Subject: Robot to set out pots on mobile benches

We are fitting out a pot-plant nursery and need a gantry robot that takes pots from a belt and spaces them out in rows on mobile benches. People do this by hand now. We expect to place 12 a year at similar sites, and can pay about €65,000 each. Our own welding and sheet-metal shop will build them. Its laser takes sheets up to 2.5 m long, and its mill parts up to 1.5 m.

The benches are 3,600 x 1,800 mm, with the floor 790 mm and the edge 860 mm above ground. They roll on the nursery's track, and a full one takes 500 N to move. Pots are 130 mm over the rim, 118 mm below it and 115 mm tall, with plants up to 200 mm above. Twelve make a row, which weighs up to 40 kg when wet. We need 5,000 pots an hour, with rows 150 to 300 mm apart. Other pot sizes will follow and must not need a new machine.

The nursery's lines run 1,023 mm high. One ends 5,560 mm in front of the bench's centreline and the other starts 2,010 mm behind it. Whatever the pots stand in, up to 150 mm wide, comes round again. In front, a 3 m wide strip of floor must stay free for a scrubber 800 mm tall. A roof truss crosses it 3,200 mm from the centreline, 3,000 mm up, and can carry 2 kN.

Without the belt, the machine may take 4.2 m along the track, 3.5 m across it and 3.5 m of height. It may weigh 1,300 kg. The floor falls up to 30 mm. Supply is 400 V three-phase, 4 kW, and air at 6 bar. The air is humid, up to 35 °C, with fertiliser in the water.

People work in front and behind, so guard those sides to ISO 13857 and the belt to EN 619, with a two-channel stop. The nursery fences the track's ends.

# The design

**One row every 8.6 seconds**

5,000 pots an hour is 417 rows, or 8.6 s a row. Pots handled singly would get 0.72 s each, so the robot must lift all twelve at once.

A gantry that serves the whole bench needs about 3.5 m of travel. Add a 380 mm carriage, 80 mm of overrun and a 50 mm buffer and pad at each end, and two 100 mm ties, and it is over 4.3 m long. The floor allows 4.2 m. So rows land in nearly one place and the bench steps forward under them. Travel shrinks to 1,400 mm, of which a normal set-down uses 1,000 mm. The belt crosses above the track, and empty benches pass beneath it.

Twelve grippers would need twelve actuators. A comb has no moving parts: 13 tines slide between the pots and lift them by their rims. At 135 mm pitch the necks leave 17 mm, so the tines are 15 mm wide and 10 mm thick, with pointed tips. Each inner tine carries one 3.3 kg pot, 33 N at 169 mm from its root. That is 5.6 Nm on a section of 250 mm³, or 22 MPa, where stainless 304 yields at about 210. Ears on the tines form a pocket that holds each pot when the fork tilts back, up to 20 degrees.

**Getting over the belt and down to the bench**

The fork must set pots on a floor at 790 mm, yet pass a belt at 1,023 mm. Fixed guides hanging low enough for the first would hit the second. So the masts themselves climb: two 80 mm square aluminium extrusions run in guide blocks on the bridge, and the fork hangs at their feet. The price is height, and 12 kg of lift drive that rides along.

Lift range is 620 mm, from -370 to +250, and the switches trip 40 mm before each stop. To leave a row, the fork sinks 10 mm and backs off 100. The tines' undersides are then at 875 mm, 15 mm over the bench's edge. On the way back, raised by 200 mm, they are at 1,390 mm. Pots waiting on the belt reach 1,143 mm, which leaves 247 mm for plants.

I estimate masts and fork at 107 kg. With 40 kg of pots that is 147 kg, or 1,440 N standing and 1,810 N at 2.5 m/s². A 4.8 Nm servo through 25:1 onto a pulley of 320 mm a turn gives 2,200 N after losses, at 0.6 m/s. Its 9 Nm brake holds 4,400 N at the belts.

For travel, some 197 kg at 2.5 m/s² asks 490 N. A 3.2 Nm servo through 15:1 gives 880 N at 1.0 m/s. Each axis could have a motor per side, but the price aim settles it: one servo, a 30 mm cross shaft and two toothed belts. Under 300 N at the front pulley the travel shaft twists by 0.3 mm at the belt, against the 1 mm that the fork's pockets leave round a pot's neck. In one piece it would be 2.6 m long, and the mill takes 1.5 m. Two lengths of 1,289 mm meet in a clamp coupling, which also lets the bridge be squared before it is closed.

The tilt has only two useful positions, so air does it. The row's 40 kg at 200 mm is 78 Nm, and about 100 Nm with the fork at full tilt. Two 50 mm cylinders push 1,178 N each on 100 mm levers, about 200 Nm over the swing after friction. Check valves hold the fork if air is lost.

**A frame that a welding shop can make true**

At 12 a year no press tool or mould pays. The frame is sawn S235 tube and laser-cut plate. Each portal is two 140 x 140 x 4 legs under a 100 x 200 x 4 tie. Two 80 x 120 x 5 beams join the portals and carry the rails. Half of the 197 kg in the middle of an 1,832 mm beam bends it 0.2 mm.

Welded frames are never quite parallel. The front rollers therefore locate the bridge, and the rear ones float 1.5 mm each way. The beam joints are bolted up, squared, and only then reamed for dowels. Feet slide in the legs by 50 mm steps, and shims take up the rest of the floor's fall.

The long moving beams are aluminium, to spare the drives: an 80 x 160 bridge and the masts, with most of their plates. The fork's bar and tines work among wet pots and are stainless 304. The beam behind them is 60 x 60 x 3 tube, hot-dip galvanised. With 58 kg spread over 1.7 m it sags 0.5 mm; with twist, masts and bridge I expect 1.8 mm at the fork, to be tested. Three star knobs release the fork bar, about 18 kg with its tines, so another pot size gets its own bar.

**Moving the bench, counting the pots**

A chain with dogs would need something to catch on each bench. Two polyurethane wheels pressed to the bench's sides need nothing. Each spring is squeezed 40 mm at 39 N/mm, which is 1,560 N. It acts 150 mm from the arm's pivot and the wheel 260 mm, so the wheel presses with 900 N. At a wet friction of 0.42 the pair pulls 750 N, against the 500 N needed. The wheels can slip, so a separate measuring wheel reads the true step.

The pots ride in acetal carriers 135 mm across, of the 150 mm allowed, which set their pitch when they close up. One machine holds 28, or 336 a year. That is too few for a mould, so they are turned from bar. Two air-driven gates 1,635 mm apart cut off a row: twelve pitches, plus 15 mm that keep the next pot clear of the end tine. The belt runs at 0.46 m/s with carriers 230 mm apart, two pots a second.

The conveyor body is folded 3 mm sheet in four sections. The longest is 2,250 mm, within the laser's reach. To keep the strip of floor free, it hangs from the truss. Queued pots at 27 kg/m and about 13 kg/m of conveyor over 2.6 m, plus 17 kg of hanger, make 1.2 kN.

**Damp, cables and stops**

Bearings and guide blocks are bought sealed, and most of the steel is painted or zinc-coated. The hollow axles, couplings and feed springs are only blackened, and the lift rails and the travel guideway's shafts are bare, so all of these need oil. The cabinet sits on the rear panel. Its units lose 230 W, and a 60 m³/h filter fan keeps it 12 degrees above the greenhouse, so 47 °C on the worst day. Cables climb the rear right leg and reach the bridge and masts through two energy chains. Those bend at 100 mm, eight diameters of the 12.5 mm servo leads.

Stop buttons and door switches feed a two-channel relay. It vents the air at once, and after 0.3 s of braking it cuts all drives.

**Putting it together**

The portals go over the track first, then the beams, the panels with their skirts and the feed wheels, and the bridge. Cross shaft and belts follow, then masts and fork beam, guards, conveyor, fork and wiring. Hoods and covers come last, held by screws, so that the belts can be reached.

**Check against the brief**

- Rate: to be tested. Travel and lift moves, one after another, add up to about 7.4 s, against 8.6 s, if the fork tilts on the way; the belt brings 7,200 pots an hour. Changing benches isn't in that sum: its time has to be worked out, and must fit into the 1.2 s a row that are left.
- Payload 40 kg: met by the sums above for drives, tines and beams; the rest is to be tested under load. Plants of 200 mm: met, with 247 mm, if the fork is raised by 200 mm on the way out too.
- Row spacing and bench pull: any step is possible, with 750 N against 500 N; accuracy and grip on a wet bench are to be tested.
- Space: met. 3,756 of 4,200 mm along the track, 3,101 of 3,500 mm from stop button to rear cover ends, and 3,095 of 3,500 mm high with the masts fully up.
- Floor strip: met. 3.7 m are free between the tail stand and the operator box, with 885 mm under the hanger. Truss: met, 1.2 kN of 2 kN.
- Uneven floor: met for a fall of 30 mm once shims are added, as the feet move 50 mm either way. The shims, which the tail stand needs too, aren't in the model yet.
- Mass: met by estimate, at about 1,070 of 1,300 kg with conveyor and one track section. A tenth more would still pass.
- Power: not shown yet. The motors give 3.6 kW in total and don't all pull at once, but losses, starting peaks and up to 240 W for the 24 V supply come on top. The highest draw must be worked out against the 4 kW before release.
- Belt height and ends: met as fitted, but the tail's end is missed once the belt is tensioned.
- Damp and heat: to be tested, once the drives' ratings at 47 °C have been checked.
- Two-channel stop: met by the circuit; stopping times are to be tested.
- Belt guarding to EN 619: the gaps between belt and transfer plates are under 5 mm, and the guard reaches 120 mm back under each drum, behind a 19 mm slot; the belt as a whole is to be tested.
- Guarding to ISO 13857: missed. Where the belt passes, the doors leave 327 mm open, and the fork and near gate move about 400 mm behind. An arm reaches 850 mm, so the belt openings need tunnels at least 450 mm long, or light curtains that pass pots but no hands. How wide and high they must be depends on the plants' spread, and has to be worked out. The mesh is fine enough: openings 72.5 mm long would ask for 850 mm, but these are 22.5 x 47.5 mm and ask for 200. Under the panels 305 mm would be open, so folded skirts close them down to 55 mm, or 85 where the floor falls. The feed wheels turn less than 800 mm behind that gap, so it still needs a strip fitted to the floor, with a way through for the leads. The slots along the guard rails, 21 mm at the side meshes, 30 mm over the panels and 41 mm under the hoods, must come down to 20, and so must the 21 mm between skirts and feet. Below the side meshes, outside the legs, the guards stand open from the floor up to 855 mm, and on the left the fork comes within 500 mm of there. These four openings need panels too, with a way through for the leads at the rear right leg.
- Other pot sizes: partly met. Each needs its own fork bar and carriers, and a different row length needs new holes for the gates.
- Price: not costed, which must be done against the €65,000 before release. Single servos with cross shafts, air for the tilt, and sawn, folded and turned parts without tooling all serve it.

Tensioning the belt pushes its tail outward, by up to 80 mm over the belt's life, but the incoming line's end is fixed. Before any machine is released, the tensioning must move from the tail drum to a roller in the return run. That roller has to take up 160 mm of belt, so it needs 80 mm of travel below the conveyor. The body's lips are 124 mm apart and must be cut to let the 140 mm belt down to it. The openings left in the guards must be closed as listed above. The model doesn't have these changes yet: it still shows the tensioning at the tail drum, and the guards with those openings.

design.py (build123d, millimetres) builds the pieces and their assembly, and ends with product, the parts list, where each made piece names the folder of its shop programs. Its other words: bodies: what moves as one, the first standing still; joins: how the copies of a body hold; joints: a tree, each at 0 in the pose drawn; loops: pins that close a linkage; couples: gears, screws, belts and cables; springs: their two ends; cables: drawn only; order: each copy with the way it comes from, and how far; show: about six seconds of the product at work; stands: false if it is held, hung or bolted down; mounted: what a wall, door or bench holds; yearly: how many are made in a year; spec: the ratings, loads, sizes and flows of such a product; drives: what moves each axis; tools: tool points with their payload. Part 1 of 6:

FILE: design.py
"""Pot-row gantry robot for mobile greenhouse benches. X runs along the bench track, Y along the pot conveyor."""

import math
from contextlib import contextmanager
from functools import cache

from build123d import *


# ---------------------------------------------------------------- portals, beams and panels
LEG, LEG_WALL, LEG_R = 140, 4, 10  # square tube, set on its diagonal
LEG_X, LEG_Y, LEG_LOW, LEG_TOP = 990, 1165, 280, 2015
LEG_REACH = LEG / math.sqrt(2)  # from a leg's centre to where two of its faces would meet
FOOT, FOOT_WALL, FOOT_TOP, SOLE, SOLE_T, ANCHOR_SQUARE = 120, 6, 600, 200, 12, 160
FOOT_SCREW_Z, FOOT_STEP, FOOT_BAR, FOOT_BAR_Z = (350, 500), 50, (30, 12), (275, 575)
FOOT_HOLE_Z = [z + k * FOOT_STEP for z in FOOT_SCREW_Z for k in (-1, 0, 1)]
FOOT_SHIFT = (LEG - FOOT) / 2 - LEG_WALL  # its screws draw it into one corner of the leg
HEAD, HEAD_T = 194, 10
TIE_W, TIE_H, TIE_WALL, TIE_HALF, CAP_T = 100, 200, 4, 1290, 10
TIE_LOW = LEG_TOP + HEAD_T
TIE_Z, TIE_TOP, TIE_IN = TIE_LOW + TIE_H / 2, TIE_LOW + TIE_H, LEG_X - TIE_W / 2
CAP_SCREWS = (50, 120)
BEAM_W, BEAM_H, BEAM_WALL, BEAM_Z = 80, 120, 5, 2135
PAD_W, PAD_H, PAD_T, PAD_BOLTS, DOWEL = 160, 140, 12, (120, 90), 10
BEAM_HALF = TIE_IN - 2 * PAD_T
PANEL_Y, PANEL_HALF, PANEL_Z, PANEL_H, PANEL_T, PANEL_LIP = 1235, 952, 575, 540, 3, 50
PANEL_BOLT_X, PANEL_BOLT_Z = (878, 925), (335, 575, 815)
PANEL_SLOT, PANEL_WASHER_T = (17, 13), 2  # takes up what the welded lugs stray: 3.5 mm along and 1.5 mm up or down
LUG_H, LUG_T, LUG_IN, LIP_Y = 30, 10, 858, 1210
PANEL_LOW, PANEL_TOP = PANEL_Z - PANEL_H / 2, PANEL_Z + PANEL_H / 2
SKIRT_LOW, SKIRT_T, SKIRT_SCREW_X = 55, 2, (-750, -250, 250, 750)  # the leads to the bench feed pass below the rear skirt

# ---------------------------------------------------------------- hoods and covers
SKIN_T = 2
HOOD_HALF, HOOD_FACE, HOOD_LOW, HOOD_TOP, HOOD_FACET, HOOD_R = 903, 1310, 2045, 2425, (65, 70), 16
HOOD_EDGE_Y, HOOD_SCREW_Y, HOOD_BRACKET_X = (1140, 1090), 1170, (-750, 0, 750)
HOOD_BRACKET_W, HOOD_BRACKET_T, HOOD_TAB = 40, 6, 60
COVER_IN, COVER_LOW, COVER_W, COVER_H, COVER_HALF = 905, 2020, 300, 410, 1530
COVER_R, COVER_SWEEP, COVER_EDGE_R, COVER_TOP_R = 263, 96, 20, 30
COVER_LIP_X, COVER_LIP_Z = 185, 360
RIB_T, RIB_Y, RIB_FOOT, RIB_SCREW_Y = 3, (-800, 0, 800), 62, (24, 48)
CLEAT_W, CLEAT_T, CLEAT_TOP, CLEAT_SCREW_X = 45, 6, 2046, 1066

# ---------------------------------------------------------------- belts: AT10, 32 teeth, 320 mm a turn
TEETH, BELT_PITCH, PULLEY_D, PULLEY_RIM, BELT_T, BELT_PLAY = 32, 10, 100, 108, 2, 0.05
MM_A_DEGREE = TEETH * BELT_PITCH / 360
SHAFT_D, LEAD_IN = 30, 1  # bright bar h9, which slides in H7 bores; shaft ends and bores are chamfered
KEY_W, KEY_H, KEY_L, KEY_DEEP = 8, 7, 40, 4  # DIN 6885
HUB_D, HUB_L, RIM_T = 60, 16, 2
COUPLING_D, COUPLING_L = 66, 100
CLAMP_L, CLAMP_T, CLAMP_EDGE, CLAMP_SCREW_PITCH, GROOVES, GROOVE_W, GROOVE_DEEP = 150, 12, 16, 60, 14, 7.5, 2.6
IDLER_BEARING, CIRCLIP, CIRCLIP_GROOVE = (20, 47, 20.6), (49.5, 1.75), 1.85  # 3204-2RS; DIN 472 47x1.75
AXLE_COLLAR, AXLE_BORE, WIDE_WASHER, LIFT_AXLE_FOOT = 36, 10.5, (10.5, 25, 4), (60, 18)
JACK_LUG, JACK_OFF = (20, 16, 25), 45
FLANGE_SQUARE, FLANGE_SIDE, FLANGE_T = 83, 108, 13  # UCF206
GEAR_SIDE, GEAR_DEEP, GEAR_NECK, GEAR_SPIGOT, GEAR_PLATE_T = 110, 120, 110, 70, 10
SERVO_SIDE, SERVO_SPIGOT, SERVO_PCD, SERVO_SHAFT, HUB_SCREW = 100, 95, 115, 19, 24
SERVO_SQUARE = SERVO_PCD / math.sqrt(2)

# ---------------------------------------------------------------- axis 1, travel
TRAVEL, TRAVEL_RATIO, TRAVEL_SERVO_L = (-1110, 290), 15, 165
TRAVEL_BELT_W, TRAVEL_BELT_Y, CROSS_Z, CROSS_JOINT = 32, 1140, 2310, 110
STAND_Y, STAND_T, STAND_W = 1078, 12, 110
STRIP_H, STRIP_T = 40, 10
GUIDE_HALF, GUIDE_H, GUIDE_SHAFT, GUIDE_GAUGE, GUIDE_AXIS, GUIDE_PITCH = 890, 34, 10, 42, 25, 250  # LFS 52
GUIDE_Y = LEG_Y - BEAM_W / 2 - STRIP_T
GUIDE_SCREW_X = [GUIDE_PITCH * (k - 3.5) for k in range(8)]
GUIDE_HOLE, GUIDE_SINK, GUIDE_FLOOR, GUIDE_WASHER_T = 10, 18, 15, 1.6  # M8: ISO 273 coarse, sunk to DIN 974-1 for a washer; the end holes may stray 2 mm from the strip's
ROLLER_D, ROLLER_W, ROLLER_REACH, ROLLER_BASE = 35, 16, 20.65, 300  # LFR 5201
ROLLER_Z = GUIDE_GAUGE / 2 + ROLLER_REACH
CARRIAGE_X, CARRIAGE_L, CARRIAGE_H, CARRIAGE_T, CARRIAGE_Y = 410, 380, 170, 15, 1078
BRIDGE_W, BRIDGE_H, BRIDGE_HALF = 80, 160, CARRIAGE_Y - CARRIAGE_T
TOW_T, TOW_X, TOW_SCREW_Z, TOW_SCREW_PITCH = 6, 360, 68, 100
BUFFER_D, BUFFER_L, BUFFER_Y, BUFFER_PAD_T = 40, 40, 1064, 10
SWITCH_TIP, SWITCH_GAP, TRAVEL_SWITCH_Z = 14, 2, -73  # a switch stands so far out of its plate, past the screw heads, and is set to this gap
TRAVEL_OVERRUN = 80  # from where the switch trips to the buffer; the loaded bridge stops from full speed in 55
FLAG_W, FLAG_T, FLAG_SCREW_Z = 110, 3, -37
FLAG_X = CARRIAGE_X + TRAVEL[1] - TRAVEL_OVERRUN + FLAG_W / 2
TRAY_Y, TRAY_W, TRAY_H, TRAY_T, TRAY_HALF, TRAY_SCREW_X = 1005, 80, 30, 2, 972, 958
CHAIN_W, CHAIN_H, CHAIN_PITCH, TRAVEL_CHAIN_X, TRAVEL_LOOP = 60, 30, 40, (80, 920), 200  # the fixed end's screws stand beyond the bridge's way into the buffers
ANCHOR_T, ANCHOR_W, ANCHOR_SCREW, ANCHOR_RISE, TOW_ARM_Y = 4, 60, 28, 60, 880

# ---------------------------------------------------------------- axis 2, lift
MAST, MAST_X, MAST_Y, MAST_LOW, MAST_TOP, TOP_Z = 80, 355, 780, 1250, 2745, 2790
MAST_HEAD_W, MAST_HEAD_T, MAST_HEAD_LOW, MAST_HEAD_SCREW_Z = 90, 20, 2680, (2695, 2720)
HEAD_BEARING, HEAD_COLLAR, HEAD_SET_Z = (30, 62, 16), 30, 24  # CSB206
LIFT, LIFT_RATIO, LIFT_SERVO_L = (-370, 250), 25, 190
LIFT_GEAR_SCREW_Z = (2640, 2720)  # M10; the gearbox's 137 Nm peak asks 1.7 kN of each, and each grips 3 kN
MAST_SCREW_Z = 2625  # in the front mast's outer slot
LIFT_BELT_W, LIFT_BELT_Y, LIFT_IDLER_Z = 50, 690, 1740
SLOT, SLOT_LIP, SLOT_W, SLOT_H, PROFILE_WALL, PORT_IN = 10.4, 4, 20.6, 12.5, 3, 10  # T-slot, size 10
NUT_W, NUT_T = 20, 10
RAIL_W, RAIL_H, RAIL_PITCH, RAIL_LOW, RAIL_TOP = 23, 22, 60, 1715, 2675  # size 25 profile rail
RAIL_SCREW_Z = [RAIL_LOW + RAIL_PITCH * (k + 0.5) for k in range(16)]
BLOCK_W, BLOCK_L, BLOCK_H, BLOCK_HOLES, BLOCK_SPAN = 70, 84, 36, (57, 45), 250  # HGW25
LIFT_PLATE_T, LIFT_PLATE_H, LIFT_PLATE_Y, LIFT_PLATE_SCREW_Y = 15, 350, (640, 850), (750, 835)
STOP_L, STOP_W, STOP_H, STOP_PAD, STOP_SCREWS = 50, 50, 50, 10, (15, 35)
STOP_Z = {v: BEAM_Z + v * (LIFT_PLATE_H / 2 + STOP_PAD) - end for v, end in zip((1, -1), LIFT)}  # their faces, behind the pads
STOP_SCREW_Z = [z + v * off for v, z in STOP_Z.items() for off in STOP_SCREWS]
LIFT_JACK, LIFT_JACK_OFF, LIFT_JACK_SCREWS = (110, 35, 6), 70, (50, 80)
LIFT_PLATE_X = MAST_X + MAST / 2 + BLOCK_H
BRIDGE_X = LIFT_PLATE_X + LIFT_PLATE_T + BRIDGE_W / 2
LIFT_SWITCH_Y, LIFT_SWITCH_Z, LIFT_FLAG_L = MAST_Y + MAST / 2 + 15, 100, 56
LIFT_OVERRUN = 40  # from where a switch trips to the pad; the loaded masts stop from full speed in 27
LIFT_FLAG_Z = {v: BEAM_Z + v * (LIFT_SWITCH_Z - LIFT_OVERRUN + LIFT_FLAG_L / 2) - end for v, end in zip((1, -1), LIFT)}
BRACE, BRACE_WALL, BRACE_Z, LIFT_CHAIN_Y, LIFT_CHAIN_L, LIFT_LOOP = 40, 3, 1460, 150, 720, 230
BRACE_X = MAST_X - MAST / 2 - BRACE / 2

# ---------------------------------------------------------------- axis 3, swivel and fork
SWIVEL, SWIVEL_X, SWIVEL_Z, LEVER = (0, 20), 250, 1260, 100
CHEEK_T, CHEEK_SCREW_Z = 12, (1340, 1420, 1500)
FORK_BEAM, FORK_BEAM_WALL, FORK_BEAM_HALF, FORK_END_T = 60, 3, 802, 10
LEVER_H, LEVER_T, CYLINDER_Y, CYLINDER_PIN_Z, PIN_D, LEVER_BUSH = 40, 15, 695, 1535, 16, 18
BORE, STROKE, BARREL, ROD_D, EYE_W = 50, 35, 65, 20, 21  # ISO 15552
CYLINDER_L = math.hypot(MAST_X - SWIVEL_X - LEVER, CYLINDER_PIN_Z - SWIVEL_Z)
SEAT_X, SEAT_L, SEAT_T, SEAT_Y, PIN_X, KNOB_X, FORK_PIN = (-24, 36), 70, 15, 450, -8, 20, 12
KNOB_Y = (-SEAT_Y, 0, SEAT_Y)  # each on a seat; the outer seats carry the pins, and the middle one keeps the bar from twisting
FORK_T, FORK_HALF, FORK_BACK = 5, 815, 38
POTS, POT_PITCH = 12, 135
POT_RIM, POT_NECK, POT_BASE, POT_H, POT_RIM_H = 130, 118, 92, 115, 10  # 13 cm pots; their rims stay 5 mm apart
TINE_W, TINE_T, TINE_Z, TINE_REACH, TINE_POINT = 15, 10, 1200, 50, 20  # the tip lies TINE_REACH beyond the pots' middles
POCKET_R, POCKET_ANGLE = (POT_PITCH - TINE_W) / 2, 50  # 1 mm wider all round than a pot's neck
POT_Y = [POT_PITCH * (k - (POTS - 1) / 2) for k in range(POTS)]
POT_Z = TINE_Z - POT_H + POT_RIM_H
RELEASE, WITHDRAW = 10, 100  # the fork sinks and backs off so far to leave a row, still 15 mm over the bench's wall and short of its switch

# ---------------------------------------------------------------- axis 4, bench feed
BENCH_HALF, BENCH_X, BENCH_LOW, BENCH_FLOOR, BENCH_TOP = 900, (-1650, 1950), 724, 790, 860
TRACK_X, TRACK_Y, TRACK_Z, TRACK_STAND_X = (-2150, 2450), (860, 890), (520, 655), (-1340, -365, 610, 1585, 2300)
TRACK_WHEEL_D, TRACK_WHEEL_W, TRACK_WHEEL_X = 110, 28, [-2047 + 465 * k for k in range(10)]
TRACK_TIE_Z, TRACK_AXLE_Z, TRACK_WHEEL_Y = 420, 645, TRACK_Y[0] - 2 - TRACK_WHEEL_W / 2
ROW_PITCH, ROW_X = 150, -950
# The wheels hold a bench until it is full: its last row then stands at x = -595, and the fork sets down as near as -550.
FEED_X, FEED_D, FEED_W, FEED_Z, FEED_ARM, FEED_RATIO = -550, 160, 50, 776, 260, 60
FEED_Y = BENCH_HALF + FEED_D / 2
ARM_Z, ARM_T, ARM_EDGE, ARM_TAIL, ARM_PLAY, ARM_STOP_Y, ARM_STOP_T, EARTH_X, EARTH_Z = 735, 10, 35, 20, 3, 100, 10, 190, 690
FEED_BEAM_HALF, PANEL_RIB_T, PANEL_RIB_H = 840, 10, 526
POST, POST_WALL, POST_TOP, POST_END = 60, 4, 650, 940
FEED_POST_WALL, FEED_POST_R = 8, 12  # hot-finished tube to EN 10210, whose top wall carries the arm's pivot
PIVOT_D, PIVOT_COLLAR, PIVOT_SEAT, PIVOT_L, BUSH_D, BUSH_L, BUSH_RIM = 25, 45, 10, 90, 28, 20, 2
SPRING_X, SPRING_Y, SPRING_D, SPRING_WIRE, SPRING_L, TONGUE = 110, 1065, 48, 7, 140, (31, 40)
SPRING_Z = ARM_Z + ARM_T + JACK_LUG[2] / 2
SPRING_SEAT_T, SPRING_SPIGOT, SPRING_POCKET = 6, 20, (8.5, 12)
WORM_SQUARE, WORM_SPIGOT, WORM_SHAFT = 60, 60, 25
METER_X, METER_D, METER_SCREWS, EDGE_EYE_X = -660, 63.7, 40, -800
METER_ARM, METER_SWING, METER_TAIL, METER_SPRING_X, METER_SPRING_L = 80, 5, 30, 40, 42  # the wheel follows the bench 7 mm each way
TREAD_SQUEEZE = 0.3  # where a sprung wheel bears on the bench

# ---------------------------------------------------------------- axis 5, conveyor
BELT_X, BODY_W, BODY_H, BODY_T, BODY_LIP, BODY_TOP = 50, 180, 70, 3, 28, 1020
BODY_LOW = BODY_TOP - BODY_H
LIP_SCREW = 78
# Each section: where it starts and ends, and its guide brackets, from its middle.
SECTIONS = {"tail": (-5445, -4075, (-390, 390)), "hung": (-4075, -1905, (-350, 350)), "inner": (-1905, 345, (-910, -300, 300, 910)), "head": (345, 1895, (-440, 440))}
JOINTS = [end for _, end, _ in list(SECTIONS.values())[:-1]]
SPLICE_L, SPLICE_H, SPLICE_T, SPLICE_SCREW_Y, SIDE_Z = 250, 40, 8, (-105, -40, 40, 105), 985
SPARE_HOLE_Y = -4735  # in the tail body's left side
BAND_W, BAND_T, DRUM_D, DRUM_L, DRUM_OUT, JOURNAL, CONVEYOR_RATIO = 140, 3, 60, 150, 45, 25, 10
DRUM_Z = BODY_TOP - DRUM_D / 2
DRUM_Y = (SECTIONS["tail"][0] - DRUM_OUT, SECTIONS["head"][1] + DRUM_OUT)
END_T, END_H, END_IN, END_OUT, END_SCREWS, OVAL_HOLES, TAKE_UP = 10, 104, 280, 68, (95, 185), 99, (-10, 80)
PAN_T, PAN_IN, PAN_SCREWS, TAIL_JACK = 2, 120, (-100, 25), END_IN + 20  # ISO 13857 asks 120 behind the 19 mm slot under the belt
TRANSFER_W, TRANSFER_IN, TRANSFER_EDGE, NIP_GAP = 170, 130, 18, 4  # EN 619: no gap at the belt is over 5 mm
SKID_L, SKID_W, SKID_T, SKID_BEVEL, SKID_SCREWS = 122, 30, 12, (8, 3), 80
BRACKET_HALF, BRACKET_W, BRACKET_T, BRACKET_TOP = 125, 30, 6, 1065
SIDE_GUIDE_IN, SIDE_GUIDE_T, SIDE_GUIDE_Z, SIDE_GUIDE_FLARE, STUD_Z, STUD_L = 63.5, 2, (1039, 1060), 18, 1048, 70
CARRIER_D, CARRIER_H, CARRIER_BODY, CARRIER_RIM, CARRIER_FLOOR, CARRIER_CUP, CARRIER_DRAIN = POT_PITCH, 37, 125, 15, 5, (95, 104), 70
CARRIER_FLATS = 2 * SIDE_GUIDE_IN - 1  # run between the guides, and keep the pins square to the belt
CARRIER_PINS, CARRIER_PIN, CARRIER_PIN_L, CARRIER_PIN_IN = (111, 50), 4, 45, 12
CARRIER_FIRST, CARRIER_PITCH, CARRIERS_COMING = -5280, 230, 16
ROW_GATE_Y, GATE_Z, GATE_STROKE, GATE_FACE, FINGER_D, FINGER_L, FINGER_PLATE_T = 805, 1031, 50, 168, 12, 82, 5
HOLD_BACK = 15  # the entry gate closes behind the row's last carrier, and keeps the next pot's rim clear of the end tine
GATE_Y = (ROW_GATE_Y - POTS * POT_PITCH - HOLD_BACK, ROW_GATE_Y)
GATE_BODY, GATE_PLATE, GATE_PORT_X = (87.5, 93, 42), (10, 91, 38), (12, 70)
SHELF_T, SHELF_L, SHELF_Y, SHELF_DROP, SHELF_SCREW_Y, GATE_EYE = 5, 170, (-100, 50), 32, (-75, 25), (140, -72)
SHELF_TOP = GATE_Z - GATE_BODY[2] / 2
HANGER, HANGER_WALL, HANGER_Y, HANGER_SPAN, HANGER_LOW, HANGER_BOLT_Z = 40, 3, -3200, 540, 885, 1095
HANGER_TOP, HANGER_PLATE, HANGER_PLATE_T, TAIL_STAND_Y = 3000, 120, 8, -5340
PROP_D, PROP_WALL, PROP_ROD = 20, 5, 125

# ---------------------------------------------------------------- guards
RAIL_BAR_W, RAIL_BAR_H, RAIL_BAR_WALL, GUARD_HALF, GUARD_IN, GUARD_Z, GUARD_BOLT_X = 60, 30, 2, 1875, 1260, (870, 1995), 1062
GUARD_OUT, GUARD_LOW, GUARD_TOP = GUARD_IN + RAIL_BAR_W, GUARD_Z[0] + RAIL_BAR_H / 2, GUARD_Z[1] - RAIL_BAR_H / 2
STUB = 30
WING_STILE, WING_X, WING_Y = 16, (915, 1850), 1306
WIRE, MESH_PITCH, MESH_H = 2.5, (25, 50), 1050  # ISO 13857 asks 200 behind these openings, and 850 if they are over 65 long
MESH_Z = (GUARD_LOW + GUARD_TOP) / 2
DOOR_TUBE, DOOR_WALL, DOOR_Y, DOOR_OUT, DOOR_IN = 20, 2, 1277.5, 1040, {-1: 130, 1: 217}
DOOR_SLIDE = {(-1, -1): 700, (-1, 1): 380, (1, -1): 700, (1, 1): 570}  # by side and hand; the front right handle stops 100 mm short of the operator box
DOOR_TRACK_W, DOOR_TRACK_H, DOOR_TRACK_WALL, GLIDE_T, DOOR_PLAY = 25, 12, 2, 8, 0.5
DOOR_H = GUARD_TOP - GUARD_LOW - 2 * (DOOR_TRACK_WALL + GLIDE_T) - DOOR_PLAY
DOOR_LOW = GUARD_LOW + DOOR_TRACK_WALL + GLIDE_T
HANDLE_Z, HANDLE_OFF, HANDLE_HOLES, HANDLE_PLATE_T = 1520, 35, 84, 3
SWITCH_X, SWITCH_L, SWITCH_HOLES = (-52, 139), 90, 70
TAG_Z, TAG_OFF, TAG_HOLES, TAG_PLATE_T = 1945, 20, 18, 4  # the tag stops 4 mm from its switch
SIGN, SIGN_T, SIGN_Z, SIGN_OFF = (210, 297), 1, 1630, (62.5, 100)  # ISO 216, A4; off the middles of the left door and the right wing

# ---------------------------------------------------------------- controls
BOX, BOX_DEEP, BOX_X, BOX_Z, BOX_WALL, LID = 380, 210, 935, 1530, 1.5, 18
BOX_POST, BOX_POST_WALL, BOX_POST_X, BOX_CLEAT, BOX_CLEAT_T = (30, 20), 2, 890, (50, 90), 5
BOX_HOLES, BOX_STRAP = 310, (340, 40, 6)
BOX_Y = -GUARD_OUT - BOX_STRAP[2]
BOX_CLEAT_X = (BOX_POST_X - 14, BOX_POST_X + 14)
SCREEN, SCREEN_AT, STOP_AT, BUTTON_X, BUTTON_Z, LOCK_AT = (257, 200), (-5, 39), (-116, -130), (-40, 35, 101), -122, (150, 0)
STATION, STATION_Y, STATION_SCREWS, STATION_GLAND = (80, 66, 56), (-4950, 1420), 60, (14, -23, 14)  # a stop by each drum, on the conveyor's right side
CABINET, CABINET_DEEP, CABINET_X, CABINET_Z, CABINET_BOLTS = 600, 250, 550, 540, (540, 420)
BACKPLATE, BACKPLATE_T, BACKPLATE_Z, DIN_Y, DIN_L = 570, 2.5, 15, (215, -200), 440
DEVICE_Z = BACKPLATE_Z + BACKPLATE_T
# Screwed units in the cabinet: middle, width, height and depth
UNITS = {"Lift drive": (-220, 80, 200, 180), "Travel drive": (-130, 80, 200, 180), "Feed inverter": (-40, 72, 160, 150),
         "Conveyor inverter": (42, 72, 160, 150), "Mains filter": (125, 55, 200, 90), "Brake resistor": (215, 60, 200, 40)}
# Modules on the upper DIN rail: middle, width, height and depth
MODULES = {"Breakers": (122, 88, 85, 70), "Contactor": (52, 45, 80, 90), "Power supply": (-45, 50, 120, 120),
           "Safety relay": (-86, 23, 100, 115), "Controller": (-158, 110, 100, 75)}
SECOND_CONTACTOR_X, PROTECTOR = 5, (175, 36, 90, 98)  # the protector stands on the lower rail
ISOLATOR, ISOLATOR_Y, MAINS_X, TERMINALS = 60, 200, 190, 300  # the isolator is in the side wall, so that no lead but the earth goes to the door
VENT, VENT_HOLE, VENT_Y, VENT_Z, STUD_AT = 150, 125, {1: -100, -1: 120}, 125, (-240, -150)
VALVES_AT, AIR_UNIT_AT, AIR_HOLES = (60, 470), (-450, 560), 100
DUCT_W, DUCT_H, DUCT_T, DUCT_Z = 100, 40, 1.5, (700, 1850)
GRIP, GRIP_TAB, GRIP_SCREW, TIE_GRIP = (92, 36, 20), 2.5, 38, (1016, 2033)
DUCT_SCREW_Z = (DUCT_Z[0] + GRIP_SCREW, DUCT_Z[1] - GRIP_SCREW)
EYE, EYE_HOLES, GLAND_SEAL = (40, 20, 36), 28, 1.25  # the seal is squeezed by a fifth
CLINCH = {5: (6.4, 8.7, 2), 6: (8.7, 11, 4)}  # self-clinching nuts: shank, body and its height

ORANGE, CREAM, PALE, ZINC, ALU, BLACK = "#9c3a17 paint", "#e2dcc0 paint", "#d2d2d0 paint", "zinc steel", "aluminium", "black plastic"
STEEL, GALVANISED, STAINLESS = "mild steel S235", "galvanised steel DX51D", "stainless steel 304"
SHEET_ALU, PLATE_ALU, PROFILE_ALU = "aluminium 5052-H32", "aluminium 6061-T6", "aluminium 6063-T6"
X, Y, Z = Vector(1, 0, 0), Vector(0, 1, 0), Vector(0, 0, 1)
CUT, BOTH, ON_FLOOR = Mode.SUBTRACT, (-1, 1), (Align.CENTER, Align.CENTER, Align.MIN)
SIDES, HANDS = {-1: "front", 1: "rear"}, {-1: "left", 1: "right"}
CLEAR = {4: 4.5, 5: 5.5, 6: 6.6, 8: 9, 10: 11, 12: 13.5}
PITCH = {4: 0.7, 5: 0.8, 6: 1, 8: 1.25, 10: 1.5, 12: 1.75}
RUNNING, PRESS, IDLER_PRESS = 0.08, 0.04, 0.02  # off the shaft of a running fit; off the seat of a bearing or bush; an idler's seat, N7
EDGE_BREAK = 0.3  # brushed onto the cut edges that a hand meets, on pieces too large for the tumbler
KEY_HOLE, SOCKET_HOLE = 13, 18  # in a tube's far wall, so that a screw or a nut bears on the near one
pieces = {}


# ================================================================ helpers
def made(name, material, finish):
    """Lists a piece that the shop makes."""
    pieces[name] = {"folder": name.lower().replace(" ", "_"), "material": material, "finish": finish}
    return cache


def bought(name, sold_as, finish=ZINC, **words):
    """Lists a piece that is bought."""
    pieces[name] = {"bought": sold_as, "finish": finish, **words}
    return cache


def threads(d, spots, way, length, male=False, pitch=None):
    return [{"male": male, "d": d, "pitch": pitch or PITCH[d], "from": list(Vector(s)), "to": list(Vector(s) + way * length)} for s in spots]


def grid(a, b, z=0):
    """The four corners of a rectangle about the z axis."""
    return [(u * a / 2, v * b / 2, z) for u in BOTH for v in BOTH]


def block(xs, ys, zs, mode=Mode.ADD):
    with Locations((sum(xs) / 2, sum(ys) / 2, sum(zs) / 2)):
        Box(abs(xs[1] - xs[0]), abs(ys[1] - ys[0]), abs(zs[1] - zs[0]), mode=mode)


def about(size, middle=0):
    return middle - size / 2, middle + size / 2


def bosses(d, spots, way, length, mode=Mode.ADD):
    with Locations(*[Plane(Vector(s), z_dir=way) for s in spots]):
        Cylinder(d / 2, length, align=ON_FLOOR, mode=mode)


def holes(d, spots, way, depth):
    bosses(d, spots, way, depth, CUT)


def screw_ways(d, access, spots, way, across):
    """A screw's hole in the wall of a tube at the spots, and a larger one in the wall across from it."""
    holes(d, spots, way, across / 2)
    holes(access, [Vector(s) + way * across for s in spots], -way, across / 2)


def disc(d, z0, z1, mode=Mode.ADD):
    bosses(d, [(0, 0, z0)], Z, z1 - z0, mode)


def lead_ins(d, z0, z1):
    """Chamfers both mouths of a bore along z."""
    with Locations(Plane((0, 0, z0)), Plane((0, 0, z1), z_dir=-Z)):
        Cone(d / 2 + LEAD_IN, d / 2, LEAD_IN, align=ON_FLOOR, mode=CUT)


def circles(d, spots):
    """Holes in the sketch that is being drawn."""
    with Locations(*[s[:2] for s in spots]):
        Circle(d / 2, mode=CUT)


def outline(corners):
    Polygon(*corners, align=None)


def tube_section(w, h, wall, r, plane=Plane.XY):
    with BuildSketch(plane) as section:
        RectangleRounded(w, h, r)
        RectangleRounded(w - 2 * wall, h - 2 * wall, r - wall, mode=CUT)
    return section.sketch


def half_section(corners):
    """The section of a round piece from (radius, z) corners, to revolve about z."""
    with BuildSketch(Plane.XZ) as section:
        outline(corners)
    return section.sketch


def sheet_face(corners, t, radii, shift):
    """The edges of a folded sheet's section, shift to the left of the line through the corners; radii are inside radii."""
    points = [Vector(c) for c in corners]
    ways = [(b - a).normalized() for a, b in zip(points, points[1:])]
    edges, last = [], points[0] + Z.cross(ways[0]) * shift
    for corner, a, b, r in zip(points[1:-1], ways, ways[1:], radii):
        turn = math.atan2(a.cross(b).Z, a.dot(b))
        run = (r + t * (turn > 0)) * math.tan(abs(turn) / 2)
        start, end = corner - a * run + Z.cross(a) * shift, corner + b * run + Z.cross(b) * shift
        edges += [Edge.make_line(last, start), Edge.make_tangent_arc(start, a, end)]
        last = end
    return edges + [Edge.make_line(last, points[-1] + Z.cross(ways[-1]) * shift)]


def folded(corners, t, radii, plane):
    """The section of a folded sheet that lies to the left of the line through the corners."""
    radii = radii if isinstance(radii, tuple) else (radii,) * len(corners)
    near, far = sheet_face(corners, t, radii, 0), sheet_face(corners, t, radii, t)
    with BuildSketch(plane) as section:
        with BuildLine():
            add(near + far)
            Line(near[0] @ 0, far[0] @ 0)
            Line(near[-1] @ 1, far[-1] @ 1)
        make_face()
    return section.sketch


def break_edges(sheet, t, size):
    """Chamfers both sides of a sheet's outline and slots. Size 0 leaves them square, as the laser cuts them."""
    if size:
        sides = [face for face in sheet.faces() if not any(math.isclose(edge.length, t, abs_tol=0.001) for edge in face.edges())]
        rims = [edge for face in sides for wire in face.wires() if len(wire.edges()) > 1 for edge in wire.edges()]
        chamfer([edge for edge in rims if rims.count(edge) == 1], size)


def break_ends(tube, axis):
    """Chamfers the ends of a sawn tube or profile, inside and out."""
    levels = tube.edges().group_by(axis)
    chamfer(levels[0] + levels[-1], EDGE_BREAK)


# ================================================================ portals, beams and panels
@made("Leg", STEEL, ORANGE)
def make_leg():
    with BuildPart() as leg:
        extrude(tube_section(LEG, LEG, LEG_WALL, LEG_R), LEG_TOP - LEG_LOW)
        break_ends(leg, Axis.Z)
        for face in (X, Y):
            holes(CLEAR[12], [face * LEG / 2 + (X + Y - face) * FOOT_SHIFT + Z * (z - LEG_LOW) for z in FOOT_SCREW_Z], -face, LEG_WALL)
        holes(4, [(0, LEG / 2, z - LEG_LOW) for z in DUCT_SCREW_Z], -Y, LEG_WALL)  # for the cable duct
    return leg.part


@made("Foot", STEEL, ZINC)
def make_foot():
    """Slides in the leg; its rows of holes give one step up and one down, and shims under the sole the rest."""
    with BuildPart() as foot:
        extrude(tube_section(FOOT, FOOT, FOOT_WALL, 2 * FOOT_WALL), FOOT_TOP - SOLE_T)
        for face in (X, Y):
            holes(CLEAR[12], [face * FOOT / 2 + Z * (z - SOLE_T) for z in FOOT_HOLE_Z], -face, FOOT_WALL)
    return foot.part


@made("Foot bar", STEEL, ZINC)
def make_foot_bar():
    """Gives the screws their thread, behind the foot's wall at x = 0; the threads are plugged in the zinc bath"""
    wide, thick = FOOT_BAR
    with BuildPart() as bar:
        block((-thick, 0), about(wide), FOOT_BAR_Z)
        holes(12, [(0, 0, z) for z in FOOT_HOLE_Z], -X, thick)
    return bar.part


@made("Sole", STEEL, ZINC)
def make_sole():
    with BuildPart() as sole:
        with BuildSketch():
            RectangleRounded(SOLE, SOLE, 20)
            circles(14, grid(ANCHOR_SQUARE, ANCHOR_SQUARE))  # M12 floor anchors
            circles(30, [(0, 0)])  # drains the zinc bath
        extrude(amount=SOLE_T)
    return sole.part


@made("Head plate", STEEL, ORANGE)
def make_head_plate():
    with BuildPart() as plate:
        with BuildSketch():
            RectangleRounded(HEAD, HEAD + 10, 20)
        extrude(amount=HEAD_T)
    return plate.part


@made("Tie", STEEL, ORANGE)
def make_tie():
    """Joins two legs; its -x face looks into the machine."""
    with BuildPart() as tie:
        extrude(tube_section(TIE_W, TIE_H, TIE_WALL, 2 * TIE_WALL, Plane.XZ), TIE_HALF, both=True)
        holes(CLEAR[8], [(-TIE_W / 2, s * BUFFER_Y, BEAM_Z - TIE_Z) for s in BOTH], X, TIE_WALL)
        holes(14, [(-TIE_W / 2, s * LEG_Y + y, BEAM_Z - TIE_Z + z) for s in BOTH for y, z, _ in grid(*PAD_BOLTS)], X, TIE_WALL)  # room for the screws' tips
        holes(KEY_HOLE, [(-TIE_W / 2, s * y, BEAM_Z - TIE_Z) for s in BOTH for y in about(PAD_BOLTS[0], LEG_Y)], X, TIE_W)  # drill, reamer and punch reach the beams' dowels
        holes(4, [(TRAY_SCREW_X - LEG_X, s * y, TIE_H / 2) for s in BOTH for y in about(TRAY_W / 2, TRAY_Y)], -Z, TIE_WALL)
        holes(4, [(TIE_W / 2, TIE_GRIP[0], TIE_GRIP[1] + GRIP_SCREW - TIE_Z)], -X, TIE_WALL)
    return tie.part


@made("Tie cap", STEEL, ORANGE)
def make_tie_cap():
    with BuildPart() as cap:
        with BuildSketch():
            RectangleRounded(TIE_W, TIE_H, 2 * TIE_WALL)
            circles(10, grid(*CAP_SCREWS))
        extrude(amount=CAP_T)
    return cap.part


def beam_flange(bolt):
    """The dowel holes are drilled and reamed through flange and pad together, once the welded frame is bolted up square."""
    with BuildPart() as flange:
        with BuildSketch():
            RectangleRounded(PAD_W, PAD_H, 8)
            circles(bolt, grid(*PAD_BOLTS))
            circles(DOWEL, [(u * PAD_BOLTS[0] / 2, 0) for u in BOTH])
        extrude(amount=PAD_T)
    return flange.part


@made("Beam pad", STEEL, ORANGE)
def make_beam_pad():
    return beam_flange(12)


@made("Beam flange", STEEL, ORANGE)
def make_beam_flange():
    return beam_flange(CLEAR[12])


@made("Top beam", STEEL, ORANGE)
def make_top_beam():
    with BuildPart() as beam:
        extrude(tube_section(BEAM_W, BEAM_H, BEAM_WALL, 2 * BEAM_WALL, Plane.YZ), BEAM_HALF, both=True)
        holes(8, [(u * 600, 0, -BEAM_H / 2) for u in BOTH], Z, BEAM_WALL)  # vents
        holes(5, [(x, BEAM_W / 2, FLAG_SCREW_Z) for u in BOTH for x in about(FLAG_W / 2, u * FLAG_X)], -Y, BEAM_WALL)
    return beam.part


@made("Rail strip", STEEL, ORANGE)
def make_rail_strip():
    with BuildPart() as strip:
        with BuildSketch():
            Rectangle(2 * GUIDE_HALF, STRIP_H)
            circles(8, [(x, 0) for x in GUIDE_SCREW_X])
        extrude(amount=STRIP_T)
    return strip.part


def lug_end(y):
    """Where a leg's slanted face lies, y from the middle of the machine."""
    return LEG_X - LEG_REACH + y - LEG_Y


@made("Panel lug", STEEL, ORANGE)
def make_panel_lug():
    """Mitred to the leg; the panel lies on its face y = 0."""
    face = PANEL_Y - PANEL_T
    with BuildPart() as lug:
        with BuildSketch():
            outline([(0, 0), (lug_end(face) - LUG_IN, 0), (lug_end(face - LUG_T) - LUG_IN, LUG_T), (0, LUG_T)])
        extrude(amount=LUG_H / 2, both=True)
        holes(10, [(x - LUG_IN, 0, 0) for x in PANEL_BOLT_X], Y, LUG_T)
    return lug.part


@made("Rail stub", STEEL, ORANGE)
def make_rail_stub():
    """Mitred to the leg; a guard rail is bolted to its end y = 0."""
    length = GUARD_IN - (LEG_Y + LEG_REACH - (GUARD_BOLT_X - LEG_X))
    with BuildPart() as stub:
        with BuildSketch():
            outline([(-STUB / 2, 0), (STUB / 2, 0), (STUB / 2, length + STUB / 2), (-STUB / 2, length - STUB / 2)])
        extrude(amount=STUB / 2, both=True)
        holes(10, [(0, 0, 0)], Y, 26)
    return stub.part


def lipped_sheet(high, t, edge):
    """Its outer face at y = 0, and high above and below z = 0; the lips are mitred to pass the legs."""
    with BuildPart() as sheet:
        extrude(folded([(PANEL_LIP, high), (0, high), (0, -high), (PANEL_LIP, -high)], t, t, Plane.YZ), PANEL_HALF, both=True)
        with BuildSketch():
            for u in BOTH:
                outline([(u * PANEL_HALF, 2 * t), (u * PANEL_HALF, PANEL_LIP), (u * (PANEL_HALF - PANEL_LIP + 2 * t), PANEL_LIP)][::u])
        extrude(amount=high, both=True, mode=CUT)
        break_edges(sheet, t, edge)
    return sheet.part


def panel(in_face, in_lip, edge):
    """A lower panel. The holes are listed by their screws' size; those in the lower lip carry the skirt."""
    high = PANEL_H / 2
    with BuildPart() as sheet:
        add(lipped_sheet(high, PANEL_T, edge))
        with BuildSketch(Plane.XZ):
            with Locations(*[(u * x, z - PANEL_Z) for u in BOTH for x in PANEL_BOLT_X for z in PANEL_BOLT_Z]):
                SlotOverall(*PANEL_SLOT)
        extrude(amount=-PANEL_T, mode=CUT)
        for d, spots in in_face.items():
            holes(CLEAR[d], [(x, 0, z - PANEL_Z) for x, z in spots], Y, PANEL_T)
        for d, spots in in_lip.items():
            holes(CLEAR[d], [(x, PANEL_Y - LIP_Y, high) for x in spots], -Z, PANEL_T)
        holes(CLEAR[6], [(x, PANEL_Y - LIP_Y, -high) for x in SKIRT_SCREW_X], Z, PANEL_T)
    return sheet.part


@made("Front panel", STEEL, ORANGE)
def make_front_panel(edge=EDGE_BREAK):
    return panel({}, {6: about(METER_SCREWS, METER_X) + about(2 * LIP_SCREW, BELT_X), 4: about(EYE_HOLES, EDGE_EYE_X)}, edge)


@made("Rear panel", STEEL, ORANGE)
def make_rear_panel(edge=EDGE_BREAK):
    cabinet = [(-CABINET_X - x, CABINET_Z + z) for x, z, _ in grid(*CABINET_BOLTS)]
    air = [(-x, z) for middle, z in (VALVES_AT, AIR_UNIT_AT) for x in about(AIR_HOLES, middle)]
    return panel({8: cabinet, 6: air}, {6: about(2 * LIP_SCREW, -BELT_X)}, edge)


@made("Skirt", STEEL, ORANGE)
def make_skirt(edge=EDGE_BREAK):
    """Hangs under a panel's lower lip, flush with its face."""
    high = (PANEL_LOW - SKIRT_LOW) / 2
    with BuildPart() as skirt:
        add(lipped_sheet(high, SKIRT_T, edge))
        holes(CLEAR[6], [(x, PANEL_Y - LIP_Y, high) for x in SKIRT_SCREW_X], -Z, SKIRT_T)
    return skirt.part


# ================================================================ hoods and covers
@made("Hood", SHEET_ALU, PALE)
def make_hood(edge=EDGE_BREAK):
    """Its face at y = 0 and its underside at z = 0."""
    high, (low, top) = HOOD_TOP - HOOD_LOW, HOOD_FACET
    corners = [(HOOD_FACE - HOOD_EDGE_Y[1], high), (top, high), (0, high - top), (0, low), (low, 0), (HOOD_FACE - HOOD_EDGE_Y[0], 0)]
    with BuildPart() as hood:
        extrude(folded(corners, SKIN_T, HOOD_R, Plane.YZ), HOOD_HALF, both=True)
        break_edges(hood, SKIN_T, edge)
        holes(CLEAR[6], [(x, HOOD_FACE - HOOD_SCREW_Y, 0) for x in HOOD_BRACKET_X], Z, high)
    return hood.part


@made("Hood bracket", STEEL, ORANGE)
def make_hood_bracket():
    high, t = HOOD_TOP - HOOD_LOW - 2 * SKIN_T, HOOD_BRACKET_T
    with BuildPart() as bracket:
        extrude(folded([(HOOD_TAB, high), (-t, high), (-t, 0), (HOOD_TAB, 0)], t, t, Plane.YZ), HOOD_BRACKET_W / 2, both=True)
        holes(6, [(0, LEG_Y + BEAM_W / 2 - HOOD_SCREW_Y, 0)], Z, high)
    return bracket.part


def cover_corners():
    """The D of a cover, from its lower lip round to its inner one."""
    half = math.radians(COVER_SWEEP / 2)
    apex = COVER_W + (COVER_R + SKIN_T) * (1 / math.cos(half) - 1)
    edge = apex - COVER_H / 2 * math.tan(half)
    return [(COVER_LIP_X, 0), (edge, 0), (apex, COVER_H / 2), (edge, COVER_H), (0, COVER_H), (0, COVER_LIP_Z)], (COVER_EDGE_R, COVER_R, COVER_EDGE_R, COVER_TOP_R)


def cover_outline(inset):
    corners, radii = cover_corners()
    edges = sheet_face(corners, SKIN_T, radii, inset)
    with BuildSketch() as shape:
        with BuildLine():
            add(edges)
            Polyline(edges[-1] @ 1, (inset, inset), edges[0] @ 0)
        make_face()
    return shape.sketch


@made("Cover skin", SHEET_ALU, CREAM)
def make_cover_skin():
    """Half the length of a cover, which is longer than the laser's table; the seam is welded and dressed"""
    corners, radii = cover_corners()
    with BuildPart() as skin:
        extrude(folded(corners, SKIN_T, radii, Plane.XZ), (COVER_HALF - SKIN_T) / 2, both=True)
    return skin.part


@made("Cover end", SHEET_ALU, CREAM)
def make_cover_end(edge=EDGE_BREAK):
    with BuildPart() as end:
        extrude(cover_outline(0), SKIN_T, dir=Z)
        break_edges(end, SKIN_T, edge)
    return end.part


@made("Cover cheek", SHEET_ALU, CREAM)
def make_cover_cheek(edge=EDGE_BREAK):
    with BuildPart() as cheek:
        with BuildSketch():
            Rectangle(COVER_HALF - HOOD_FACE - 2 * SKIN_T, COVER_LIP_Z)
        extrude(amount=SKIN_T)
        break_edges(cheek, SKIN_T, edge)
    return cheek.part


@made("Cover rib", SHEET_ALU, CREAM)
def make_cover_rib():
    """Follows the inside of the skin; its foot stands on a cleat of the tie."""
    inner, seat = LEG_X + TIE_W / 2 + 6 - COVER_IN, CLEAT_TOP - COVER_LOW
    outer, root = inner + CLEAT_W - 7, seat + 2 * RIB_T
    with BuildPart() as rib:
        with BuildSketch(Plane.XZ):
            add(cover_outline(SKIN_T))
            Polygon((inner, root), (outer, root), (outer, root + 10), (2 * COVER_W, root + 10), (2 * COVER_W, 2 * COVER_H), (45, 2 * COVER_H),
                    (45, COVER_H - 30), (inner, COVER_H - 50), align=None, mode=Mode.INTERSECT)
        extrude(amount=RIB_T / 2, both=True)
        foot = folded([(-RIB_T / 2, root + 5), (-RIB_T / 2, seat), (RIB_FOOT, seat)], RIB_T, RIB_T, Plane.YZ.offset(inner))
        extrude(foot, outer - inner, dir=X)
        holes(CLINCH[6][0], [(CLEAT_SCREW_X - COVER_IN, y, seat) for y in RIB_SCREW_Y], Z, RIB_T)
    return rib.part


@made("Cover cleat", STEEL, ORANGE)
def make_cover_cleat():
    with BuildPart() as cleat:
        with BuildSketch():
            Rectangle(CLEAT_W, RIB_FOOT + 6, align=Align.MIN)
            circles(CLEAR[6], [(CLEAT_SCREW_X - LEG_X - TIE_W / 2, y) for y in RIB_SCREW_Y])
        extrude(amount=CLEAT_T)
    return cleat.part


# ================================================================ what both belt drives share
def keyway(bore, z0, z1):
    """The keyway of a hub, toward +x."""
    block((0, bore / 2 + KEY_H - KEY_DEEP + 0.3), about(KEY_W), (z0, z1), CUT)


@bought("Key", "parallel key DIN 6885 A 8x7x40", "steel", material="steel C45")
def make_key():
    with BuildPart() as key:
        with BuildSketch():
            SlotOverall(KEY_L, KEY_W)
        extrude(amount=KEY_H)
    return key.part


def half_shaft(s, joint, end, keys):
    """Along y, from the coupling to its front or rear end, with its keyways on top. A whole shaft is longer than the mill's table"""
    with BuildPart() as shaft:
        bosses(SHAFT_D, [(0, joint + s, 0)], Y * s, abs(end - joint) - 1)
        chamfer(shaft.edges().filter_by(GeomType.CIRCLE), LEAD_IN)
        with BuildSketch(Plane.XY.offset(SHAFT_D / 2 - KEY_DEEP)):
            with Locations(*[(0, y) for y in half_keys(s, keys)]):
                SlotOverall(KEY_L, KEY_W, rotation=90)
        extrude(amount=KEY_DEEP, mode=CUT)
    return shaft.part


def half_keys(s, keys):
    return [y for y in keys if s * y > 0]


# A coupling has no key: it is closed last, with the axis set square and both belts loaded alike. It carries 70 Nm at most.
COUPLING, COUPLING_SCREWS = "split rigid clamp coupling, plain bore 30, 250 Nm", grid(46, 60)


def coupling_shell(v):
    """The upper or the lower half; 1 mm apart, so that the screws squeeze the shafts."""
    with BuildPart() as shell:
        bosses(COUPLING_D, [(0, -COUPLING_L / 2, 0)], Y, COUPLING_L)
        holes(SHAFT_D, [(0, -COUPLING_L / 2, 0)], Y, COUPLING_L)
        block(about(COUPLING_D), about(COUPLING_L), (v * 0.5, -v * COUPLING_D), CUT)
        holes(CLEAR[8] if v > 0 else 8, COUPLING_SCREWS, Z * v, COUPLING_D)
        if v > 0:
            holes(14, [(x, y, 10) for x, y, _ in COUPLING_SCREWS], Z, COUPLING_D)
    return shell.part


@bought("Coupling cap", COUPLING, "blackened steel", material="steel C45", grams=900)
def make_coupling_cap():
    return coupling_shell(1)


@bought("Coupling base", COUPLING, "blackened steel", material="steel C45", grams=1000, threads=threads(8, [(x, y, -0.5) for x, y, _ in COUPLING_SCREWS], -Z, 18))
def make_coupling_base():
    return coupling_shell(-1)


def pulley(width):
    """The belt's middle at z = 0 and the hub toward +z."""
    half, end = width / 2 + 1, width / 2 + 1 + RIM_T + HUB_L
    with BuildPart() as wheel:
        with BuildSketch():
            Circle(PULLEY_D / 2)
            with PolarLocations(PULLEY_D / 2, TEETH):
                Polygon((-2.4, -2.5), (0.5, -3.8), (0.5, 3.8), (-2.4, 2.5), align=None, mode=CUT)
        extrude(amount=half, both=True)
        bosses(PULLEY_RIM, [(0, 0, half), (0, 0, -half - RIM_T)], Z, RIM_T)
        disc(HUB_D, half, end)
        disc(SHAFT_D, -end, end, CUT)
        lead_ins(SHAFT_D, -half - RIM_T, end)
        keyway(SHAFT_D, -end, end)
        holes(8, [(0, 0, end - HUB_L / 2)], Y, HUB_D)
    return wheel.part


def pulley_screw(width):
    return Vector(0, SHAFT_D / 2, width / 2 + 1 + RIM_T + HUB_L / 2)


@bought("Travel pulley", "timing pulley AT10, 32 teeth, 32 wide, bore 30 H7 with keyway", ALU, material=PLATE_ALU, grams=850,
        threads=threads(8, [pulley_screw(TRAVEL_BELT_W)], Y, (HUB_D - SHAFT_D) / 2))
def make_travel_pulley():
    return pulley(TRAVEL_BELT_W)


@bought("Lift pulley", "timing pulley AT10, 32 teeth, 50 wide, bore 30 H7 with keyway", ALU, material=PLATE_ALU, grams=1180,
        threads=threads(8, [pulley_screw(LIFT_BELT_W)], Y, (HUB_D - SHAFT_D) / 2))
def make_lift_pulley():
    return pulley(LIFT_BELT_W)


def loop(span, d, t, width):
    """A closed belt round two wheels on the x axis."""
    with BuildPart() as belt:
        with BuildSketch():
            SlotCenterToCenter(span, d + 2 * t)
            SlotCenterToCenter(span, d, mode=CUT)
        extrude(amount=width / 2, both=True)
    return belt.part


@bought("Travel belt", "open-ended toothed belt 32 AT10, 4280 long, polyurethane with steel cords", "#2c3034 rubber", material="TPU", grams=870)
def make_travel_belt():
    return loop(2 * LEG_X, PULLEY_D, BELT_T, TRAVEL_BELT_W)  # its back, without the teeth and the joint in the clamp


@bought("Lift belt", "open-ended toothed belt 50 AT10, 2420 long, polyurethane with steel cords", "#59646c rubber", material="TPU", grams=770)
def make_lift_belt():
    return loop(TOP_Z - LIFT_IDLER_Z, PULLEY_D, BELT_T, LIFT_BELT_W)  # its back, without the teeth and the joint in the clamp


def clamp_screws(width):
    return [(k * CLAMP_SCREW_PITCH, y, 0) for k in (-1, 0, 1) for y in about(width + CLAMP_EDGE)]


def belt_clamp(width):
    """Its lands bear at z = CLAMP_T; between them lie the belt's two ends, each with seven teeth in the grooves."""
    floor = CLAMP_T - BELT_T - 2 * BELT_PLAY
    with BuildPart() as clamp:
        block(about(CLAMP_L), about(width + 2 * CLAMP_EDGE - 2), (0, CLAMP_T))
        block(about(CLAMP_L), about(width + 1), (floor, CLAMP_T), CUT)
        with BuildSketch(Plane.XY.offset(floor - GROOVE_DEEP)):
            with GridLocations(BELT_PITCH, 1, GROOVES, 1):
                SlotCenterToCenter(width + 1, GROOVE_W, rotation=90)
        extrude(amount=CLAMP_T, mode=CUT)
        holes(CLEAR[6], clamp_screws(width), Z, CLAMP_T)
    return clamp.part


@made("Travel clamp", PLATE_ALU, ALU)
def make_travel_clamp():
    return belt_clamp(TRAVEL_BELT_W)


@made("Lift clamp", PLATE_ALU, ALU)
def make_lift_clamp():
    return belt_clamp(LIFT_BELT_W)


def idler_section(width):
    """The bearing is pressed in from +z, to the shoulder."""
    half, seat, deep = width / 2 + 1, (IDLER_BEARING[1] - IDLER_PRESS) / 2, IDLER_BEARING[2] / 2
    end, rim, tread = half + 3, PULLEY_RIM / 2, PULLEY_D / 2
    return [(seat - 3, -end), (rim, -end), (rim, -half), (tread, -half), (tread, half), (rim, half), (rim, end), (seat + 0.5, end), (seat, end - 0.5), (seat, -deep), (seat - 3, -deep)]


def idler_wheel(width):
    with BuildPart() as idler:
        revolve(half_section(idler_section(width)), Axis.Z)
        disc(CIRCLIP[0], IDLER_BEARING[2] / 2, IDLER_BEARING[2] / 2 + CIRCLIP_GROOVE, CUT)
    return idler.part


@made("Travel idler", PLATE_ALU, ALU)
def make_travel_idler():
    return idler_wheel(TRAVEL_BELT_W)


@made("Lift idler", PLATE_ALU, ALU)
def make_lift_idler():
    return idler_wheel(LIFT_BELT_W)


@bought("Circlip", "internal circlip DIN 472 47x1.75", "steel", material="spring steel", flexible=True)
def make_circlip():
    with BuildPart() as clip:
        disc(CIRCLIP[0], 0, CIRCLIP[1])
        disc(CIRCLIP[0] - 8.8, 0, CIRCLIP[1], CUT)
        block((0, CIRCLIP[0]), about(12), (0, CIRCLIP[1]), CUT)
    return clip.part


def ring(inside, outside, width):
    with BuildPart() as piece:
        disc(outside, 0, width)
        disc(inside, 0, width, CUT)
    return piece.part

def race(size, outer):
    bore, outside, width = size
    split = bore + 0.35 * (outside - bore)
    with BuildPart() as piece:
        if outer:
            disc(outside, 0, width)
            disc(split + 0.1, 0, width, CUT)
            disc(split + 6.1, width / 3 - 0.05, 2 * width / 3 + 0.05, CUT)
        else:
            disc(split, 0, width)
            disc(split + 6, width / 3, 2 * width / 3)
            disc(bore, 0, width, CUT)
    return piece.part


@bought("Idler bearing inner", "double-row ball bearing 3204-2RS, 20x47x20.6", "steel", material="bearing steel 100Cr6", grams=55)
def make_idler_bearing_inner():
    return race(IDLER_BEARING, False)


@bought("Idler bearing outer", "double-row ball bearing 3204-2RS, 20x47x20.6", "steel", material="bearing steel 100Cr6", grams=105)
def make_idler_bearing_outer():
    return race(IDLER_BEARING, True)


def axle_section(collar, collar_l, journal, journal_l, bore, neck=0):
    """A hollow axle that one screw draws onto its foot, z = 0; the neck bears on a bearing's inner ring only."""
    top = collar_l + journal_l
    step = [(collar / 2, collar_l - 6), (neck / 2, collar_l - 6), (neck / 2, collar_l)] if neck else [(collar / 2, collar_l)]
    return [(bore / 2, 0), (collar / 2, 0), *step, (journal / 2, collar_l), (journal / 2, top - 0.5), (journal / 2 - 0.5, top), (bore / 2, top)]


IDLER_OFF = MAST_Y - MAST / 2 - LIFT_BELT_Y  # from an axle's foot to the middle of its belt
TRAVEL_AXLE = axle_section(AXLE_COLLAR, IDLER_OFF - IDLER_BEARING[2] / 2, IDLER_BEARING[0], IDLER_BEARING[2] - 0.3, AXLE_BORE, 27)
LIFT_AXLE = [TRAVEL_AXLE[0], (LIFT_AXLE_FOOT[0] / 2, 0), (LIFT_AXLE_FOOT[0] / 2, LIFT_AXLE_FOOT[1]), (AXLE_COLLAR / 2, LIFT_AXLE_FOOT[1]), *TRAVEL_AXLE[2:]]


@made("Travel axle", "steel C45", "blackened steel")
def make_travel_axle():
    with BuildPart() as axle:
        revolve(half_section(TRAVEL_AXLE), Axis.Z)
    return axle.part


@made("Lift axle", "steel C45", "blackened steel")
def make_lift_axle():
    """Its wide foot takes the 95 Nm with which the belt would tilt it off the mast."""
    with BuildPart() as axle:
        revolve(half_section(LIFT_AXLE), Axis.Z)
    return axle.part


@bought("Wide washer", "heavy washer DIN 7349 M10", material=STEEL)
def make_wide_washer():
    return ring(*WIDE_WASHER)


@made("Jack lug", STEEL, ZINC)
def make_jack_lug():
    """Welded on its face z = 0; a screw along x tensions a belt."""
    long, high, wide = JACK_LUG
    with BuildPart() as lug:
        block(about(long), about(wide), (0, high))
        holes(8, [(-long / 2, 0, high / 2)], X, long)
    return lug.part


def bearing_housing(oval):
    """Bolts on its face z = 0."""
    bore, t = (JOURNAL, 11) if oval else (SHAFT_D, FLANGE_T)
    with BuildPart() as housing:
        with BuildSketch():
            if oval:
                Circle(34)
                with Locations(*[(u * OVAL_HOLES / 2, 0) for u in BOTH]):
                    Circle(15)
                make_hull()
                circles(12, [(u * OVAL_HOLES / 2, 0) for u in BOTH])
            else:
                RectangleRounded(FLANGE_SIDE, FLANGE_SIDE, 12)
                circles(12, grid(FLANGE_SQUARE, FLANGE_SQUARE))
        extrude(amount=t)
        revolve(half_section([(0, t), (bore / 2 + 21, t), (bore / 2 + 19, 26), (0, 26)]), Axis.Z)
        disc(bore + 14.1, 0, 26, CUT)
        disc(bore + 24.1, 9.95, 20.05, CUT)
    return housing.part


def bearing_insert(bore):
    with BuildPart() as insert:
        disc(bore + 14, 2, 38)
        disc(bore + 24, 10, 20)
        disc(bore, 0, 38, CUT)
        lead_ins(bore, 2, 38)
        holes(6, [(0, 0, 32)], Y, bore)
    return insert.part


@bought("Square bearing", "flange ball bearing unit UCF206, sealed", "#35507a paint", material="cast iron", grams=850)
def make_square_bearing():
    return bearing_housing(False)


@bought("Square insert", "flange ball bearing unit UCF206, sealed", "steel", material="bearing steel 100Cr6", grams=250, threads=threads(6, [(0, SHAFT_D / 2, 32)], Y, 7))
def make_square_insert():
    return bearing_insert(SHAFT_D)


@bought("Oval bearing", "two-bolt flange ball bearing unit FYTB 25, sealed", "#35507a paint", material="cast iron", grams=450)
def make_oval_bearing():
    return bearing_housing(True)


@bought("Oval insert", "two-bolt flange ball bearing unit FYTB 25, sealed", "steel", material="bearing steel 100Cr6", grams=170, threads=threads(6, [(0, JOURNAL / 2, 32)], Y, 7))
def make_oval_insert():
    return bearing_insert(JOURNAL)


def bevel_housing():
    """Bolts on its face z = 0; the servo's flange is toward -x."""
    middle = GEAR_DEEP / 2
    with BuildPart() as housing:
        with BuildSketch():
            RectangleRounded(GEAR_SIDE, GEAR_SIDE, 12)
            circles(CLEAR[8], grid(FLANGE_SQUARE, FLANGE_SQUARE))
        extrude(amount=10)
        disc(GEAR_SPIGOT - 0.1, -4, 0)
        disc(100, 10, GEAR_DEEP)
        bosses(64, [(0, 0, middle)], -X, GEAR_NECK)
        block((-GEAR_NECK, 12 - GEAR_NECK), about(SERVO_SIDE), about(SERVO_SIDE, middle))
        disc(86, 20, 110, CUT)
        disc(45.1, -4, GEAR_DEEP, CUT)
        holes(48, [(0, 0, middle)], -X, 42.05)
        holes(40.1, [(0, 0, middle)], -X, GEAR_NECK)
        holes(SERVO_SPIGOT + 0.05, [(-GEAR_NECK, 0, middle)], X, 3.5)
        holes(8, GEAR_MOTOR_HOLES, X, 12)
        holes(9, [(HUB_SCREW - GEAR_NECK, -32, middle)], Y, 64)  # lets a key reach the motor hub's screw
    return housing.part


def bevel_output():
    """Hollow shaft and crown wheel; the teeth aren't drawn"""
    with BuildPart() as shaft:
        revolve(half_section([(SHAFT_D / 2, -4), (22.5, -4), (22.5, 20.05), (42, 20.05), (42, 36), (22.5, 36), (22.5, 104), (28, 104), (28, 109.95),
                              (22.5, 109.95), (22.5, GEAR_DEEP), (SHAFT_D / 2, GEAR_DEEP)]), Axis.Z)
        lead_ins(SHAFT_D, -4, GEAR_DEEP)
        keyway(SHAFT_D, -4, GEAR_DEEP)
    return shaft.part
